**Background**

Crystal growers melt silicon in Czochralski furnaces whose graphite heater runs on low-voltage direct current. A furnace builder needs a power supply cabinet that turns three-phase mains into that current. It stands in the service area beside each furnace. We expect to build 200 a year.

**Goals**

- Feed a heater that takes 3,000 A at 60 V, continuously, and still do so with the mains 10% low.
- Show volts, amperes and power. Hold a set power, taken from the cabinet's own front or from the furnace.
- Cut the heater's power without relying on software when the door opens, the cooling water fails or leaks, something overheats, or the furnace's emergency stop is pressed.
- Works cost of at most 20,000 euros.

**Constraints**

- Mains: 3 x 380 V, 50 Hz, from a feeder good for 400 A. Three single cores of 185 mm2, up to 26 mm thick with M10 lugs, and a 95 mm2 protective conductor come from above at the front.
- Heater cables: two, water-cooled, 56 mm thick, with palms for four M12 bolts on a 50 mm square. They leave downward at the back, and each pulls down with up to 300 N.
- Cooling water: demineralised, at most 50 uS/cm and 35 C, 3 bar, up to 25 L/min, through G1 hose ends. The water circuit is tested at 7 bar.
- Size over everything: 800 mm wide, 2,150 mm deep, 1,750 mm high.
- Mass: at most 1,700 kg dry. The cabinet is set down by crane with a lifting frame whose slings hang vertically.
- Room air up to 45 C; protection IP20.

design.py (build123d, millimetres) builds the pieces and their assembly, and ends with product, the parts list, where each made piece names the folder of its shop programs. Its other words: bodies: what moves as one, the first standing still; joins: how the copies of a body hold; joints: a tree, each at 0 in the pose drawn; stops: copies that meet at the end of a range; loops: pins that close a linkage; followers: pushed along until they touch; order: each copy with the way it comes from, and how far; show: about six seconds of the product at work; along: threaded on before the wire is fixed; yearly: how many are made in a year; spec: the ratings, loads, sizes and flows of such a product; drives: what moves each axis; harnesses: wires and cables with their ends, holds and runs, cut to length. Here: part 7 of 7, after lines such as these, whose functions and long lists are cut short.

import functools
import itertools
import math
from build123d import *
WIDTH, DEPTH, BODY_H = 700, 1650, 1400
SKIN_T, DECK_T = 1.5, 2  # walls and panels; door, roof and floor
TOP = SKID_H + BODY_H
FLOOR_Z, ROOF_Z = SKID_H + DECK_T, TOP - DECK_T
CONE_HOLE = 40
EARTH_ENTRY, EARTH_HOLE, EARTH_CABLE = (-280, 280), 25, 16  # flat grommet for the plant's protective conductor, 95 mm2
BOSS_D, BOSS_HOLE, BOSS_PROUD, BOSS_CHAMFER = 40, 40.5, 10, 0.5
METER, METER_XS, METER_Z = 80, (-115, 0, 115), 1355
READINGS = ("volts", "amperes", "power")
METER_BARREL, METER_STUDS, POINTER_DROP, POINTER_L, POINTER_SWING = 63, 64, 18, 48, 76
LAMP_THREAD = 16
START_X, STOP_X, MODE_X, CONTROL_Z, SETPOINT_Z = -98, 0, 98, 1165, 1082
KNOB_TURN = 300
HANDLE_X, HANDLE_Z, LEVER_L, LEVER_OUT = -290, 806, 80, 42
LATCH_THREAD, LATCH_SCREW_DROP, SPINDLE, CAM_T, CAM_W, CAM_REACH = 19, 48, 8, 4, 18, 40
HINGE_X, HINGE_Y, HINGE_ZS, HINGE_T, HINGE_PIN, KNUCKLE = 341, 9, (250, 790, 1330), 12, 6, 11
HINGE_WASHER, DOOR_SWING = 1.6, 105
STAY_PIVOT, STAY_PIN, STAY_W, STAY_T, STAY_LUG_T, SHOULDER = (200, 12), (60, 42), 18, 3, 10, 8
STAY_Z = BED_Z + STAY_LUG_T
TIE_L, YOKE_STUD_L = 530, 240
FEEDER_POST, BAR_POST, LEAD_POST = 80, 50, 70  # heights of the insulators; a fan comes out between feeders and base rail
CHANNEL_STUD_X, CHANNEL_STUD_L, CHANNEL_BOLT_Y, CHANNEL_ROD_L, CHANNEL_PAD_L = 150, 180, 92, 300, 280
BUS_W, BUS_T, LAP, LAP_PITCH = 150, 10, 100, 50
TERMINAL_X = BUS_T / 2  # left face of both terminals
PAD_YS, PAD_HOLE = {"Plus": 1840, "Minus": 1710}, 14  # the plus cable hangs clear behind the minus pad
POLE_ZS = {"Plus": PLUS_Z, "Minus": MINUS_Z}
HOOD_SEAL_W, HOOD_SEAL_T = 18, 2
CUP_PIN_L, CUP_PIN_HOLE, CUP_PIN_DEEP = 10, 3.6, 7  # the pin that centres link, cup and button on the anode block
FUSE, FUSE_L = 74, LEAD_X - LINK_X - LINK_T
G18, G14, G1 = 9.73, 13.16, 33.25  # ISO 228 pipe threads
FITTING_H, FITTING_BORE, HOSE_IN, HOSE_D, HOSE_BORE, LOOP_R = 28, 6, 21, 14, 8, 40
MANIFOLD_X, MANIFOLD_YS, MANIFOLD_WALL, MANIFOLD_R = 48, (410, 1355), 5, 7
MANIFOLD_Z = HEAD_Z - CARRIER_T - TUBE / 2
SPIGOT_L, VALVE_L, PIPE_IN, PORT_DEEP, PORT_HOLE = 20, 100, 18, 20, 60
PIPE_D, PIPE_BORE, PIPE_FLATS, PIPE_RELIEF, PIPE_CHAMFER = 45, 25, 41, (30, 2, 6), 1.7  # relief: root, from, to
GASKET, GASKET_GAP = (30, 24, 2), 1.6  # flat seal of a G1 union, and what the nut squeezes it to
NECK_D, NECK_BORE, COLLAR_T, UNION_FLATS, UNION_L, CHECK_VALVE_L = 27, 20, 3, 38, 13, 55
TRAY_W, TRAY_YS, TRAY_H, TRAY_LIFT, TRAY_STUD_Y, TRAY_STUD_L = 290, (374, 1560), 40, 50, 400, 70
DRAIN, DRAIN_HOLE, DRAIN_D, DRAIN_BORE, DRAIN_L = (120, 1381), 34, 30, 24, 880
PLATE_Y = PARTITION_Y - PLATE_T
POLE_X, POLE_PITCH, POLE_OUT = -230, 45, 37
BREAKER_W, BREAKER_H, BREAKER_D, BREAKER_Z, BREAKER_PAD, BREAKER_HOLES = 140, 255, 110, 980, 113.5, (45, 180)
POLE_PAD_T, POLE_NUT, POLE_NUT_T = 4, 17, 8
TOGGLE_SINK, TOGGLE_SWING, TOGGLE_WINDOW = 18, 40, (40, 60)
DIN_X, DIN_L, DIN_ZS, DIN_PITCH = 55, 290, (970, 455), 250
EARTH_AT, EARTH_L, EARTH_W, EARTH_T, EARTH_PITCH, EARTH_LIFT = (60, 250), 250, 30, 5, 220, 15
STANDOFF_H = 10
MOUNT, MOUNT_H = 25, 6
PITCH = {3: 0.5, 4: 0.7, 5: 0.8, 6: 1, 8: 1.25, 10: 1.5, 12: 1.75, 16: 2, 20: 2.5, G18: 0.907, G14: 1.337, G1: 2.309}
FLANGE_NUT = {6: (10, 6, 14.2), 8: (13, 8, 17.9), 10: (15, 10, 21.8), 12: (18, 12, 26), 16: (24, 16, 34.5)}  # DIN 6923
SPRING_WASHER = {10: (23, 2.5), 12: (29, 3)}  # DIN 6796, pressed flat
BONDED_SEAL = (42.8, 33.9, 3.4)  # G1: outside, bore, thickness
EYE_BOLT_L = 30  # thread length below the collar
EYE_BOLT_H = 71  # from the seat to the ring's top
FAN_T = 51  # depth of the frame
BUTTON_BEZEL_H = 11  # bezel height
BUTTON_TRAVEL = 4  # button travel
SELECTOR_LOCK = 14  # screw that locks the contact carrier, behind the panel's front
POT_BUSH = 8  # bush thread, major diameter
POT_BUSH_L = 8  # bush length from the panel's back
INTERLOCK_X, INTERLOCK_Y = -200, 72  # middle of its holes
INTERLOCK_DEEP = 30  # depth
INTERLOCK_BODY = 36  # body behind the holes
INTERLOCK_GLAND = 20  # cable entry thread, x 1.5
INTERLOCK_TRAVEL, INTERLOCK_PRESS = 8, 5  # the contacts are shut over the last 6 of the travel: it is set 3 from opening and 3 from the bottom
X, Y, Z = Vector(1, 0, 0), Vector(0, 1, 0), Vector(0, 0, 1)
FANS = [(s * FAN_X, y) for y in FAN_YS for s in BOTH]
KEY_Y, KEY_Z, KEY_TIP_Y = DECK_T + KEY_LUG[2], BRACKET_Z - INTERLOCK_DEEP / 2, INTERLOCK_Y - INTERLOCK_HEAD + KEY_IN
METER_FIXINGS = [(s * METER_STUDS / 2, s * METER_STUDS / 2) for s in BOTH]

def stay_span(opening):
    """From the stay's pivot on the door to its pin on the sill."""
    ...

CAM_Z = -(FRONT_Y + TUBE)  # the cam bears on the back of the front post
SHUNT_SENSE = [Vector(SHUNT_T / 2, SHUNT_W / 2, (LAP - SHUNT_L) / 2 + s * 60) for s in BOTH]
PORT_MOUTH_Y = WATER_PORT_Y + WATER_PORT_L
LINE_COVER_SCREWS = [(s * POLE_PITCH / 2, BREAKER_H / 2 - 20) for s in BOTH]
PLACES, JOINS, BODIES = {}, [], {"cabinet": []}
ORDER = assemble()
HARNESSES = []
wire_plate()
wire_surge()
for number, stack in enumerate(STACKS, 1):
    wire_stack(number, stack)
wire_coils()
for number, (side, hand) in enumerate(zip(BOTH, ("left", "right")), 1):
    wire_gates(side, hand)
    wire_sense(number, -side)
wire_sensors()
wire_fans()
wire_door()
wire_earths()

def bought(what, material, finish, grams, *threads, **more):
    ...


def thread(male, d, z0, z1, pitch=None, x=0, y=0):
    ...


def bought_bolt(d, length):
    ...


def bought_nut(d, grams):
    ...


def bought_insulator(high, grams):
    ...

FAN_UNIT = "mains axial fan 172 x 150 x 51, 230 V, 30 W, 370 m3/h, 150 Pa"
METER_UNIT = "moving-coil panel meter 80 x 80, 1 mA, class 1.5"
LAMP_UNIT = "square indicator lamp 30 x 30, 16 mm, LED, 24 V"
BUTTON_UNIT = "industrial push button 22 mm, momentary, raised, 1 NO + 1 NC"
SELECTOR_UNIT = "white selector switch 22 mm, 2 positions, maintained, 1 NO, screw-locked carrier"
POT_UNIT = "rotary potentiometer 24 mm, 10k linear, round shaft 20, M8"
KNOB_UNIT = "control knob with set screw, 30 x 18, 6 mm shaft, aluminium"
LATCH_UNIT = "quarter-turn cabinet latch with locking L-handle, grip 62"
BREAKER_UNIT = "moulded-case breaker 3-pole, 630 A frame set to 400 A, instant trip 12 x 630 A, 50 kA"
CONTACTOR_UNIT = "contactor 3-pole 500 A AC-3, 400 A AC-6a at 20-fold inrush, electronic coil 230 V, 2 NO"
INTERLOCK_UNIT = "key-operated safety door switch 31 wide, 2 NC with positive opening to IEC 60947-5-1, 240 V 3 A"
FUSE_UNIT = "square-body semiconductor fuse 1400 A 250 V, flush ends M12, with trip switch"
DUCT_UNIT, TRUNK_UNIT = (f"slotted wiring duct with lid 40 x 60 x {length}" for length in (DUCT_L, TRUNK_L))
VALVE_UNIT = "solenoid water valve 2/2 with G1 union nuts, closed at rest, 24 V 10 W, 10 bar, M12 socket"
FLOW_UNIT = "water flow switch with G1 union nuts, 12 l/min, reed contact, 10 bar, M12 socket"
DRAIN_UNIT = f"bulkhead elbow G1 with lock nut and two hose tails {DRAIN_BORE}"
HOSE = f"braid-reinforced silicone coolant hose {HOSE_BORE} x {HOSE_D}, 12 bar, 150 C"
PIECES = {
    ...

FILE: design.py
    "Eye bolt": bought("eye bolt DIN580 M20, 1200 kg, steel C15E, zinc-plated", "forged steel C15E", "zinc steel", 419, thread(True, 20, -EYE_BOLT_L, 0)),
    "Cable cone": bought(f"cone cable grommet for a {CONE_HOLE} mm hole, 2 mm panel", "rubber EPDM", "black rubber", 45),
    "Grommet": bought("rubber grommet for a 32 mm hole, 32 x 25, 3 mm panel", "rubber EPDM", "black rubber", 5),
    "Door seal": bought("self-adhesive EPDM foam strip 10 x 7", "foam", "black rubber", 40),
    "Hood seal": bought(f"self-adhesive EPDM foam strip {HOOD_SEAL_W} x 3", "foam", "black rubber", 1.3),
    "Warning sign": bought("self-adhesive warning triangle, ISO 7010 W012", "PVC", "#e8c400 plastic", 2),
    "Latch housing": bought(LATCH_UNIT, "zinc", "chrome", 95, thread(True, LATCH_THREAD, 0, -16, 1), thread(False, 4, 0, 5, y=-LATCH_SCREW_DROP)),
    "Latch handle": bought(LATCH_UNIT, "zinc", "chrome", 190, thread(False, 5, CAM_Z - CAM_T + 0.3, CAM_Z + 8)),
    "Latch nut": bought(LATCH_UNIT, "steel", "zinc steel", 8, thread(False, LATCH_THREAD, 0, 4, 1)),
    "Latch cam": bought(LATCH_UNIT, "steel", "zinc steel", 20),
    "Meter case": bought(METER_UNIT, "ABS", "black plastic", 130, *[thread(True, 3, 0, -10, x=x, y=y) for x, y in METER_FIXINGS]),
    "Meter dial": bought(METER_UNIT, "aluminium", "white paint", 8),
    "Meter window": bought(METER_UNIT, "PC", "clear", 12),
    "Meter pointer": bought(METER_UNIT, "aluminium", "black paint", 0.2),
    "Lamp body": bought(LAMP_UNIT, "PA6", "black plastic", 9, thread(True, LAMP_THREAD, 0, -14, 1)),
    "Amber lens": bought(LAMP_UNIT, "PC", "#e07a10 plastic", 2),
    "Red lens": bought(LAMP_UNIT, "PC", "#b80d12 plastic", 2),
    "Lamp nut": bought(LAMP_UNIT, "PA6", "black plastic", 1, thread(False, LAMP_THREAD, 0, 4, 1)),
    "Button barrel": bought(BUTTON_UNIT, "pa66", "dark grey plastic", 12, thread(True, 22, -1, -14, 1.5)),
    "Start button": bought(BUTTON_UNIT, "pc", "#0c8a55 plastic", 2.5),
    "Stop button": bought(BUTTON_UNIT, "pc", "#c00d14 plastic", 2.5),
    "Button nut": bought(BUTTON_UNIT, "pa66", "grey plastic", 3, thread(False, 22, -2, -7, 1.5)),
    "Button contacts": bought(BUTTON_UNIT, "pa66", "grey plastic", 30),
    "Selector head": bought(SELECTOR_UNIT, "pa6", "white plastic", 12, thread(True, 22, -2, -16, 1.5)),
    "Selector knob": bought(SELECTOR_UNIT, "pa6", "white plastic", 7),
    "Selector nut": bought(SELECTOR_UNIT, "pa6", "grey plastic", 2.5, thread(False, 22, -2, -6.87, 1.5)),
    "Selector contacts": bought(SELECTOR_UNIT, "pa6", "grey plastic", 20, {"male": False, "d": 3, "pitch": PITCH[3], "from": [11, 0, -SELECTOR_LOCK], "to": [15, 0, -SELECTOR_LOCK]}),
    "Selector screw": bought(SELECTOR_UNIT, "steel", "zinc steel", 0.3, thread(True, 3, 0, 5)),
    "Potentiometer": bought(POT_UNIT, "zinc steel", "zinc steel", 20, thread(True, POT_BUSH, 1, POT_BUSH_L, 0.75)),
    "Potentiometer shaft": bought(POT_UNIT, "aluminium", "aluminium", 1.6),
    "Potentiometer nut": bought(POT_UNIT, "nickel brass", "nickel", 1.5, thread(False, POT_BUSH, 2, 4.5, 0.75)),
    "Knob": bought(KNOB_UNIT, "aluminium", "#55565a paint", 30.8, {"male": False, "d": 4, "pitch": 0.7, "from": [0, -3, 6.5], "to": [0, -8, 6.5]}),
    "Knob screw": bought(KNOB_UNIT, "steel", "blackened steel", 0.37, {"male": True, "d": 4, "pitch": 0.7, "from": [0, -3, 6.5], "to": [0, -8, 6.5]}),
    "Interlock switch": bought(INTERLOCK_UNIT, "pa6-gf30", "red plastic", 90, {
        "male": False, "d": INTERLOCK_GLAND, "pitch": 1.5,
        "from": [0, -INTERLOCK_BODY, INTERLOCK_DEEP / 2], "to": [0, 9 - INTERLOCK_BODY, INTERLOCK_DEEP / 2]}),
    "Interlock plunger": bought(INTERLOCK_UNIT, "stainless steel", "steel", 3.6),
    "Interlock key": bought("coded tongue for a safety door switch, with oblong holes, for doors from 300 radius", "stainless steel", "steel", 16),
    "Fan frame": bought(FAN_UNIT, "die-cast aluminium", "black paint", 560),
    "Fan rotor": bought(FAN_UNIT, "steel hub with pa6 blades", "dark grey plastic", 340),
    "Thyristor": bought("capsule thyristor with gate tabs 2.8, pole faces 47, 1800 V 1500 A", "copper and ceramic", "white", 498.9),
    "Fuse": bought(FUSE_UNIT, "ceramic and copper", "white", 900, thread(False, 12, 0, 13), thread(False, 12, FUSE_L, FUSE_L - 13)),
    "Fuse switch": bought(FUSE_UNIT, "PA6-GF30 V0", "black plastic", 15),
    "Flexible link": bought("laminated copper expansion connector 60 x 8 x 170, DIN 46276", "copper", "copper", 750),
    "Thermostat": bought("bimetal thermostat 85 C, 1 NC, M4 stud, 2 kV insulation", "brass and ceramic", "brass", 9, thread(True, 4, 0, -4)),
    "Coil protector": bought("winding thermostat 155 C, 1 NC, sleeved for 4 kV, with PTFE leads", "steel in a glass sleeve", "white", 4),
    "Shunt protector": bought("winding thermostat 120 C, 1 NC, sleeved for 4 kV, with PTFE leads", "steel in a glass sleeve", "white", 4),
    "Shunt": bought("measuring shunt 5000 A 50 mV, class 0.5", "copper and manganin", "copper", 13400,
                    *({"male": False, "d": 5, "pitch": PITCH[5], "from": list(mouth), "to": list(mouth - Y * 10)} for mouth in SHUNT_SENSE)),
    "Block plug": bought("screw plug DIN908 G1/8 with seal, stainless", "stainless steel 316", "stainless steel", 7, thread(True, G18, 0, -8)),
    "Hose fitting": bought(f"hose barb fitting G1/4 with seal, hose {HOSE_BORE} mm, straight", "stainless steel 316", "stainless steel", 23, thread(True, G14, 0, -7)),
    "Cathode hose": bought(f"{HOSE}, 440 long", "silicone", "blue rubber", 55),
    "Anode hose": bought(f"{HOSE}, 440 long", "silicone", "blue rubber", 55),
    "Jumper hose": bought(f"{HOSE}, 400 long", "silicone", "blue rubber", 50),
    "Drain hose": bought(f"silicone drain hose {DRAIN_BORE} x {DRAIN_D}, {DRAIN_L} long", "silicone", "white rubber", 270),
    "Hose clip": bought("ear clamp 15.3 x 7, stainless", "stainless steel 304", "stainless steel", 2),
    "Drain clip": bought("ear clamp 31.6 x 7, stainless", "stainless steel 304", "stainless steel", 4),
    "Drain elbow": bought(DRAIN_UNIT, "PP", "grey plastic", 45, thread(True, G1, 0, 16)),
    "Drain nut": bought(DRAIN_UNIT, "PP", "grey plastic", 4, thread(False, G1, 0, 8)),
    "Earth grommet": bought(f"rubber grommet for a {EARTH_HOLE} mm hole, {EARTH_HOLE} x {EARTH_CABLE}, 2 mm panel", "rubber EPDM", "black rubber", 4),
    "Port grommet": bought(f"soft rubber pipe grommet for a {PORT_HOLE} mm hole, {PORT_HOLE} x {PIPE_D}, {SKIN_T} mm panel", "rubber EPDM", "black rubber", 17),
    "Flat seal": bought("flat seal for a G1 union, 30 x 24 x 2", "rubber EPDM", "black rubber", 0.6),
    "Bonded seal": bought("bonded seal G 1, 33.9 x 42.8 x 3.4, stainless ring with an EPDM lip", "stainless steel 316", "stainless steel", 10),
    "Water valve": bought(VALVE_UNIT, "stainless steel 304", "stainless steel", 1000),
    "Valve nut": bought(VALVE_UNIT, "stainless steel 304", "stainless steel", 65, thread(False, G1, GASKET[2], UNION_L)),
    "Flow switch": bought(FLOW_UNIT, "stainless steel 304", "stainless steel", 750),
    "Flow switch nut": bought(FLOW_UNIT, "stainless steel 304", "stainless steel", 65, thread(False, G1, GASKET[2], UNION_L)),
    "Check valve": bought("spring check valve G1, male to female, opens at 0.05 bar, 16 bar", "stainless steel 304", "stainless steel", 500,
                          thread(True, G1, -BONDED_SEAL[2], -PIPE_IN), thread(False, G1, CHECK_VALVE_L, CHECK_VALVE_L - PORT_DEEP)),
    "Leak sensor": bought("spot water leak sensor 24 V with a relay output 1 A that is shut while dry, self-adhesive, with 2 m of cable", "ABS", "blue plastic", 30),
    "Breaker": bought(BREAKER_UNIT, "BMC", "dark grey plastic", 3500, *[thread(False, 3, BREAKER_D, BREAKER_D - 6, x=x, y=y) for x, y in LINE_COVER_SCREWS]),
    "Line cover": bought("long terminal cover for a 3-pole 630 A moulded case, IP20, screw-fixed", "PC V0", "dark grey plastic", 86),
    "Breaker pad": bought(BREAKER_UNIT, "silver-plated copper", "silver", 27),
    "Breaker nut": bought(BREAKER_UNIT, "steel, class 8", "zinc steel", 13, thread(False, 10, 0, POLE_NUT_T)),
    "Breaker toggle": bought(BREAKER_UNIT, "PA6-GF30 V0", "black plastic", 20),
    "Phase barrier": bought(BREAKER_UNIT, "PVC", "black plastic", 32),
    "Line comb": bought(BREAKER_UNIT, "PC V0", "dark grey plastic", 28),
    "Contactor": bought(CONTACTOR_UNIT, "BMC", "light grey plastic", 10000),
    "Contactor pad": bought(CONTACTOR_UNIT, "silver-plated copper", "silver", 27),
    "Contactor nut": bought(CONTACTOR_UNIT, "steel, class 8", "zinc steel", 13, thread(False, 10, 0, POLE_NUT_T)),
    "Current transformer": bought("current transformer 400/1 with bar clamp, window 30.5 x 10.5", "PC V0 with iron and copper", "black plastic", 220),
    "Control transformer": bought("control transformer 380/230 V 630 VA", "steel and copper", "grey paint", 8200),
    "Sync transformer": bought("three-phase transformer 380/3 x 18 V 50 VA, with three secondary fuses T1 A", "steel and copper", "grey paint", 1900),
    "Device rail": bought(f"top-hat rail 35 x 7.5 x {DIN_L}, EN 60715", "steel", "zinc steel", 100),
    "End stop": bought("end clamp for a 35 mm rail", "PA6-GF30 V0", "grey plastic", 10),
    "Tap fuse": bought("touch-safe busbar fuse holder with a fuse 10 x 38 gG 10 A, 500 V, 120 kA", "PA6-GF30 V0", "black plastic", 45),
    "Surge fuse": bought("touch-safe busbar fuse holder with a fuse 14 x 51 gG 40 A, 500 V, 120 kA", "PA6-GF30 V0", "black plastic", 110),
    "Control breaker": bought("circuit breaker 2-pole D3 400 V", "PA6-GF30 V0", "light grey plastic", 135.5),
    "Auxiliary breaker": bought("circuit breaker 2-pole C3 400 V", "PA6-GF30 V0", "light grey plastic", 135.5),
    "Sync breaker": bought("circuit breaker 3-pole C1 400 V", "PA6-GF30 V0", "light grey plastic", 203),
    "Power supply": bought("rail power supply 24 V 5 A 120 W", "PA6-GF30 V0", "light grey plastic", 432.3),
    "Surge arrester": bought("surge protector type 2, 3-pole, 275 V 25 kA", "PA6-GF30 V0", "red plastic", 420),
    "Relay": bought("interface relay 24 V 6 A", "PA6-GF30 V0", "#3f7d4e plastic", 29.3),
    "Hold relay": bought("interface relay 230 V AC 6 A", "PA6-GF30 V0", "#3f7d4e plastic", 29.3),
    "Terminal": bought("rail terminal 4 mm2 32 A", "PA6-GF30 V0", "light grey plastic", 8.7),
    "Earth terminal": bought("protective-earth rail terminal 4 mm2, with a metal foot", "PA6-GF30 V0", "#8fb020 plastic", 12),
    "Terminal bridge": bought("plug-in bridge for rail terminals, 2 poles, pitch 6.2", "copper and PA6", "red plastic", 1),
    "Coil terminal": bought("porcelain terminal block, 2 poles, 2.5 mm2", "porcelain and brass", "white", 18),
    "Sense fuse": bought("covered fuse base, 2 poles, with fuses 5 x 20, 0.5 A, 250 V DC", "PA6-GF30 V0", "black plastic", 16),
    "Tie mount": bought(f"self-adhesive cable tie mount {MOUNT} x {MOUNT}", "PA6", "white plastic", 1.5),
    "Cable gland": bought("cable gland M20 x 1.5 for 4 to 10 mm, polyamide", "PA6", "grey plastic", 9, thread(True, 20, 0, -8, 1.5)),
    "Gland nut": bought("lock nut M20 x 1.5 for a cable gland, polyamide", "PA6", "grey plastic", 2, thread(False, 20, 0, 5, 1.5)),
    "Duct": bought(DUCT_UNIT, "PVC", "grey plastic", 110),
    "Duct lid": bought(DUCT_UNIT, "PVC", "grey plastic", 35),
    "Trunk": bought(TRUNK_UNIT, "PVC", "grey plastic", 350),
    "Trunk lid": bought(TRUNK_UNIT, "PVC", "grey plastic", 115),
    "Feeder insulator": bought_insulator(FEEDER_POST, 79.2),
    "Bar insulator": bought_insulator(BAR_POST, 154.7),
    "Lead insulator": bought_insulator(LEAD_POST, 215),
    **{f"Bolt M{d}x{length}": bought_bolt(d, length) for d, lengths in ((6, (12, 20, 25, 50, 90)), (8, (16, 20, 80, 120)), (10, (20, 25, 35)), (12, (20, 40, 80))) for length in lengths},
    **{f"Flange nut M{d}": bought_nut(d, grams) for d, grams in ((6, 3.4), (8, 7.5), (10, 13), (12, 22), (16, 52))},
    **{f"Lap nut M{d}": bought(f"combination nut M{d}, class 8, with a captive conical spring washer", "steel, class 8", "zinc steel", grams,
                               thread(False, d, SPRING_WASHER[d][1], SPRING_WASHER[d][1] + FLANGE_NUT[d][1])) for d, grams in ((10, 16), (12, 29))},
    **{f"Screw {size}": {"bought": f"ISO7045 {size}"} for size in ("M3x6", "M4x6", "M4x8", "M4x40", "M5x8", "M5x12", "M6x16")},
    "Panel screw": {"bought": "ISO7045 M6x12"},
    "Screw M4x60": bought("pan head screw M4 x 60, zinc plated, DIN 7985", "steel", "zinc steel", 5.5, thread(True, 4, -30, -60)),
    "Cam screw": bought_bolt(5, 10),
    "Terminal screw": {"bought": "ISO4762 M10x25"},
    "Terminal washer": bought("conical spring washer 10.5 x 23 x 2.5, DIN 6796", "spring steel", "zinc steel", 6.5),
    "Tooth washer": bought("serrated lock washer A 6.4, DIN 6798", "spring steel", "zinc steel", 0.3),
    "Large washer": bought("large washer 17 x 50 x 3, ISO 7093", "steel", "zinc steel", 41),
    "Clamp spring": bought("disc spring DIN 2093 A, 50 x 25.4 x 3, 4.1 high free, 12000 N", "spring steel", "blackened steel", 34),
    "Stay spring": bought("disc spring DIN 2093 C, 16 x 8.2 x 0.4, 0.9 high free, 155 N", "spring steel", "blackened steel", 0.5),
    "Stay washer": bought("thrust washer 8.2 x 16 x 0.5, bronze", "bronze", "bronze", 0.7),
    "Carrier screw": {"bought": "ISO4762 M6x12"},
    "Clamp bolt": {"bought": "ISO4762 M12x180"},
    "Insulator stud M8": {"bought": "ISO4026 M8x25"},
    "Insulator stud M10": {"bought": "ISO4026 M10x25"},
    "Yoke stud": {"bought": f"ROD M16x{YOKE_STUD_L}"},
    "Tie rod": {"bought": f"ROD M12x{TIE_L}"},
    "Reactor stud": {"bought": f"ROD M12x{CHANNEL_STUD_L}"},
    "Reactor rod": {"bought": f"ROD M10x{CHANNEL_ROD_L}"},
    "Nut M3": {"bought": "ISO4032 M3"},
    "Nut M4": {"bought": "ISO4032 M4", "finish": "brass"},
    "Cover nut": {"bought": "CLINCH M4"},
    "Fan nut": {"bought": "CLINCH M4"},
    "Hood nut": {"bought": "CLINCH M6"},
    "Hinge pin": {"bought": "ISO2338 6x24"},
    "Hinge washer": {"bought": "ISO7089 M6", "finish": "brass"},
    "Centring pin": bought("spring pin 3.5 x 5, ISO 8752", "spring steel", "steel", 0.3),
    "Cup pin": bought(f"spring pin 3.5 x {CUP_PIN_L}, ISO 8752", "spring steel", "steel", 0.6),
    "Stay screw": bought("slotted shoulder screw DIN 923 M6, shoulder 8 x 4", "steel", "zinc steel", 6, thread(True, 6, 0, -9)),
    "Earth stud": bought("earthing weld stud M6 x 16 with a contact flange of 14, steel 4.8, copper plated", "mild steel S235", "copper plated steel", 5, thread(True, 6, 2, 16)),
    "Main earth stud": bought("earthing weld stud M10 x 25 with a contact flange of 28, steel 4.8, copper plated", "mild steel S235", "copper plated steel", 23, thread(True, 10, 2, 25)),
    "Tray stud": bought(f"weld stud M8 x {TRAY_STUD_L} with a large flange of 14, stainless", "stainless steel 304", "stainless steel", 23, thread(True, 8, 2, TRAY_STUD_L)),
    "Tray spacer": bought(f"spacer sleeve 22 x 14.5 x {TRAY_LIFT}, steel", "steel", "zinc steel", 84),
    "Earth spacer": bought(f"spacer sleeve 14 x 6.5 x {EARTH_LIFT}, brass", "brass", "brass", 15),
    "Standoff": bought(f"hexagon standoff M3 x {STANDOFF_H}, male-female, brass", "brass", "nickel", 2, thread(True, 3, 0, -6), thread(False, 3, STANDOFF_H, STANDOFF_H - 6)),
}


def joint(name, kind, on, moves, point, axis, span=None, **more):
    return {"name": name, "type": kind, "on": on, "moves": moves, "at": list(point), "axis": list(axis), **({"range": list(span)} if span else {}), **more}


FAN_JOINTS = [f"fan {number}" for number in range(1, len(FANS) + 1)]
INLET, OUTLET = Vector(-MANIFOLD_X, PORT_MOUTH_Y, MANIFOLD_Z), Vector(MANIFOLD_X, PORT_MOUTH_Y + BONDED_SEAL[2] + CHECK_VALVE_L, MANIFOLD_Z)

product = {
    "name": "Crystal puller heater power supply, 60 V 3000 A",
    "yearly": 200,
    "pieces": PIECES,
    "bodies": BODIES,
    "joins": JOINS,
    "joints": [
        joint("door", "hinge", "cabinet", "door", (HINGE_X, HINGE_Y, HINGE_ZS[1]), Z, (0, DOOR_SWING), after={"handle": 90}, holds_by="hand"),
        joint("handle", "hinge", "door", "handle", (HANDLE_X, 0, HANDLE_Z), -Y, (0, 90), holds_by="hand"),
        joint("stay", "hinge", "door", "stay", (*STAY_PIVOT, STAY_Z), Z),
        joint("interlock", "slide", "cabinet", "interlock plunger", (INTERLOCK_X, KEY_TIP_Y, KEY_Z), Y, (-INTERLOCK_PRESS, INTERLOCK_TRAVEL - INTERLOCK_PRESS)),
        joint("breaker", "hinge", "cabinet", "breaker toggle", (POLE_X, PLATE_Y - BREAKER_D + TOGGLE_SINK, BREAKER_Z), -X, (0, TOGGLE_SWING), holds_by=["Breaker-1", "Breaker toggle-1"]),
        *[joint(job, "slide", "door", f"{job} button", (x, -BUTTON_BEZEL_H, CONTROL_Z), Y, (0, BUTTON_TRAVEL)) for job, x in (("start", START_X), ("stop", STOP_X))],
        joint("mode", "hinge", "door", "mode knob", (MODE_X, 0, CONTROL_Z), Y, (0, 90), holds_by=["Selector head-1", "Selector knob-1"]),
        joint("set point", "hinge", "door", "set-point knob", (0, 0, SETPOINT_Z), Y, (0, KNOB_TURN), holds_by=["Potentiometer-1", "Potentiometer shaft-1"]),
        *[joint(reads, "hinge", "door", f"{reads} pointer", (x, 0, METER_Z - POINTER_DROP), Y, (0, POINTER_SWING), holds_by="load") for reads, x in zip(READINGS, METER_XS)],
        *[joint(name, "hinge", "cabinet", name, (x, y, FLOOR_Z + FAN_T), Z) for name, (x, y) in zip(FAN_JOINTS, FANS)],
    ],
    "loops": [{"between": ["stay", "cabinet"], "type": "slot", "at": [*STAY_PIN, STAY_Z + STAY_T / 2], "axis": list(Z), "along": list(stay_span(0).normalized())}],

    "stops": [{"joint": "door", "at": DOOR_SWING, "between": ["Door stay-1", "Stay screw-2"]}],
    "followers": [{"joint": "interlock", "between": ["Interlock plunger-1", "Interlock key-1"], "toward": -1}],
    # Capacitor motors, 30 W in and 11 W at the rotor, 2700 rpm. Against 55 Pa the six fans move 1500 m3/h, which 6.8 kW warm by 15 K.
    "drives": [{"joint": name, "by": [f"Fan frame-{k}", f"Fan rotor-{k}"], "rated": 0.04, "peak": 0.055, "speed": 16200, "brake": False} for k, name in enumerate(FAN_JOINTS, 1)],
    # Supplies and what they feed:
    #   3 x 380 V, 350 A from the plant through the roof cones: breaker, links with current transformers, contactor, feeders, primaries
    #   Surge arrester F1 from the 40 A fuses on the feeders to the earth bar (harness Surge)
    #   6 x 62.7 V, 866 A from the secondaries: phase leads, fuses, flexible links, thyristors, cathode bar, upper terminal (plus)
    #   60 V, 3000 A back from the heater: lower terminal (minus), shunt, riser, reactor windings, star bars, star leads
    #   380 V, 1.7 A from the 10 A tap fuses on the mains links: Q2, control transformer T1 (harness Plate)
    #   3 x 380 V, 0.1 A from there: Q1, sync transformer T2, its 1 A fuses, 3 x 18 V to J9 of the control board; current transformers to J8 (Plate)
    #   230 V, 2.7 A through Q3: power supply G1; contactor coil and K7 by relays K1, K6 and terminals X14, X15 (Plate); six fans of 0.13 A by K2 (Fans)
    #   24 V, 1.5 A from G1 to J7: relays on J10 (Plate); gate boards on J1 to J6 (Left and Right gates); water valve, 0.4 A, on J14 (Sensors)
    #   Lamps on J12; meters, set point, start, mode, stop and interlock on J13 (Door)
    #   Flow switch J15, leak sensor J16, protectors of coils, reactor and shunt J17, shunt J18, output volts J19 (Sensors); thermostats and fuse trips by the gate boards
    #   Trip chain, 24 V, 0.1 A: all these contacts, interlock and stop in series cut K1, K6 and the gate pulses; a leak also cuts the valve
    #   Start is held until water flows; then the contactor's contact 13-14 and K7, in series, hold the chain in, and after any trip only start closes it again
    #   K3 to K5 report ready, run and fault to the furnace, whose set point and run signal come to J11 by terminals X1 to X9
    #   The furnace's emergency stop opens X14 to X15, and drops the contactor without relay or controller; it stays out when that is reset
    #   K7 drops with it and opens the chain, which ends the gate pulses even if the contactor has welded
    #   Earth: the plant's 95 mm2 through the roof grommet to the stud on the left mid post; 95 mm2 from the frame to earth bar and transformer
    #   Earth bar to rail, frame to door; panels, roof and hood by the tooth washers under their screws
    "harnesses": HARNESSES,
    "order": ORDER,
    "show": [
        {"move": {"handle": 90}, "seconds": 0.5},
        {"move": {"door": 100}, "seconds": 1.2},
        {"move": {"breaker": TOGGLE_SWING}, "seconds": 0.5},
        {"move": {"door": 0}, "seconds": 1},
        {"move": {"handle": 0}, "seconds": 0.4},
        {"move": {"start": BUTTON_TRAVEL}, "seconds": 0.2},
        {"move": {"start": 0}, "seconds": 0.2},
        {"light": True, "seconds": 0.3},
        {"move": {"set point": 240, "volts": 55, "amperes": 52, "power": 58, **dict.fromkeys(FAN_JOINTS, 3600)}, "seconds": 2.2, "steady": True},
        {"move": {"mode": 90, **dict.fromkeys(FAN_JOINTS, 4320)}, "seconds": 0.5, "steady": True},
    ],
    "spec": {
        "size": [WIDTH, None, TOP + BOSS_PROUD + EYE_BOLT_H],
        "grams": 1400000,
        "volts": 380,
        "watts": 180000,
        "ip": 20,
        "bar": 7,
        "range_c": [-20, 45],
        "wetted": ["Water port-1", "Manifold spigot-1", "Manifold-1", "Manifold cap-1", "Cooling block-1"],
        "meets": ["water"],
        "mates": [
            ["Water port-1", "G1", list(INLET), list(Y)],
            ["Check valve-1", "G1", list(OUTLET), list(Y)],
            *[[f"{pole} terminal-1", f"holes {LAP_PITCH}", [TERMINAL_X + BUS_T, PAD_YS[pole], z], list(X)] for pole, z in POLE_ZS.items()],
        ],
        # Demineralised water of at most 50 uS/cm, 18 l/min
        "flows": [{"of": "water", "bar": 3, "in": list(INLET - Y * 5), "out": list(OUTLET - Y * 5), "bore": FITTING_BORE - 1}],
        "loads": [{"in": "Manifold-1", "bar": 7}, {"in": "Cooling block-1", "bar": 7}],
    },
}
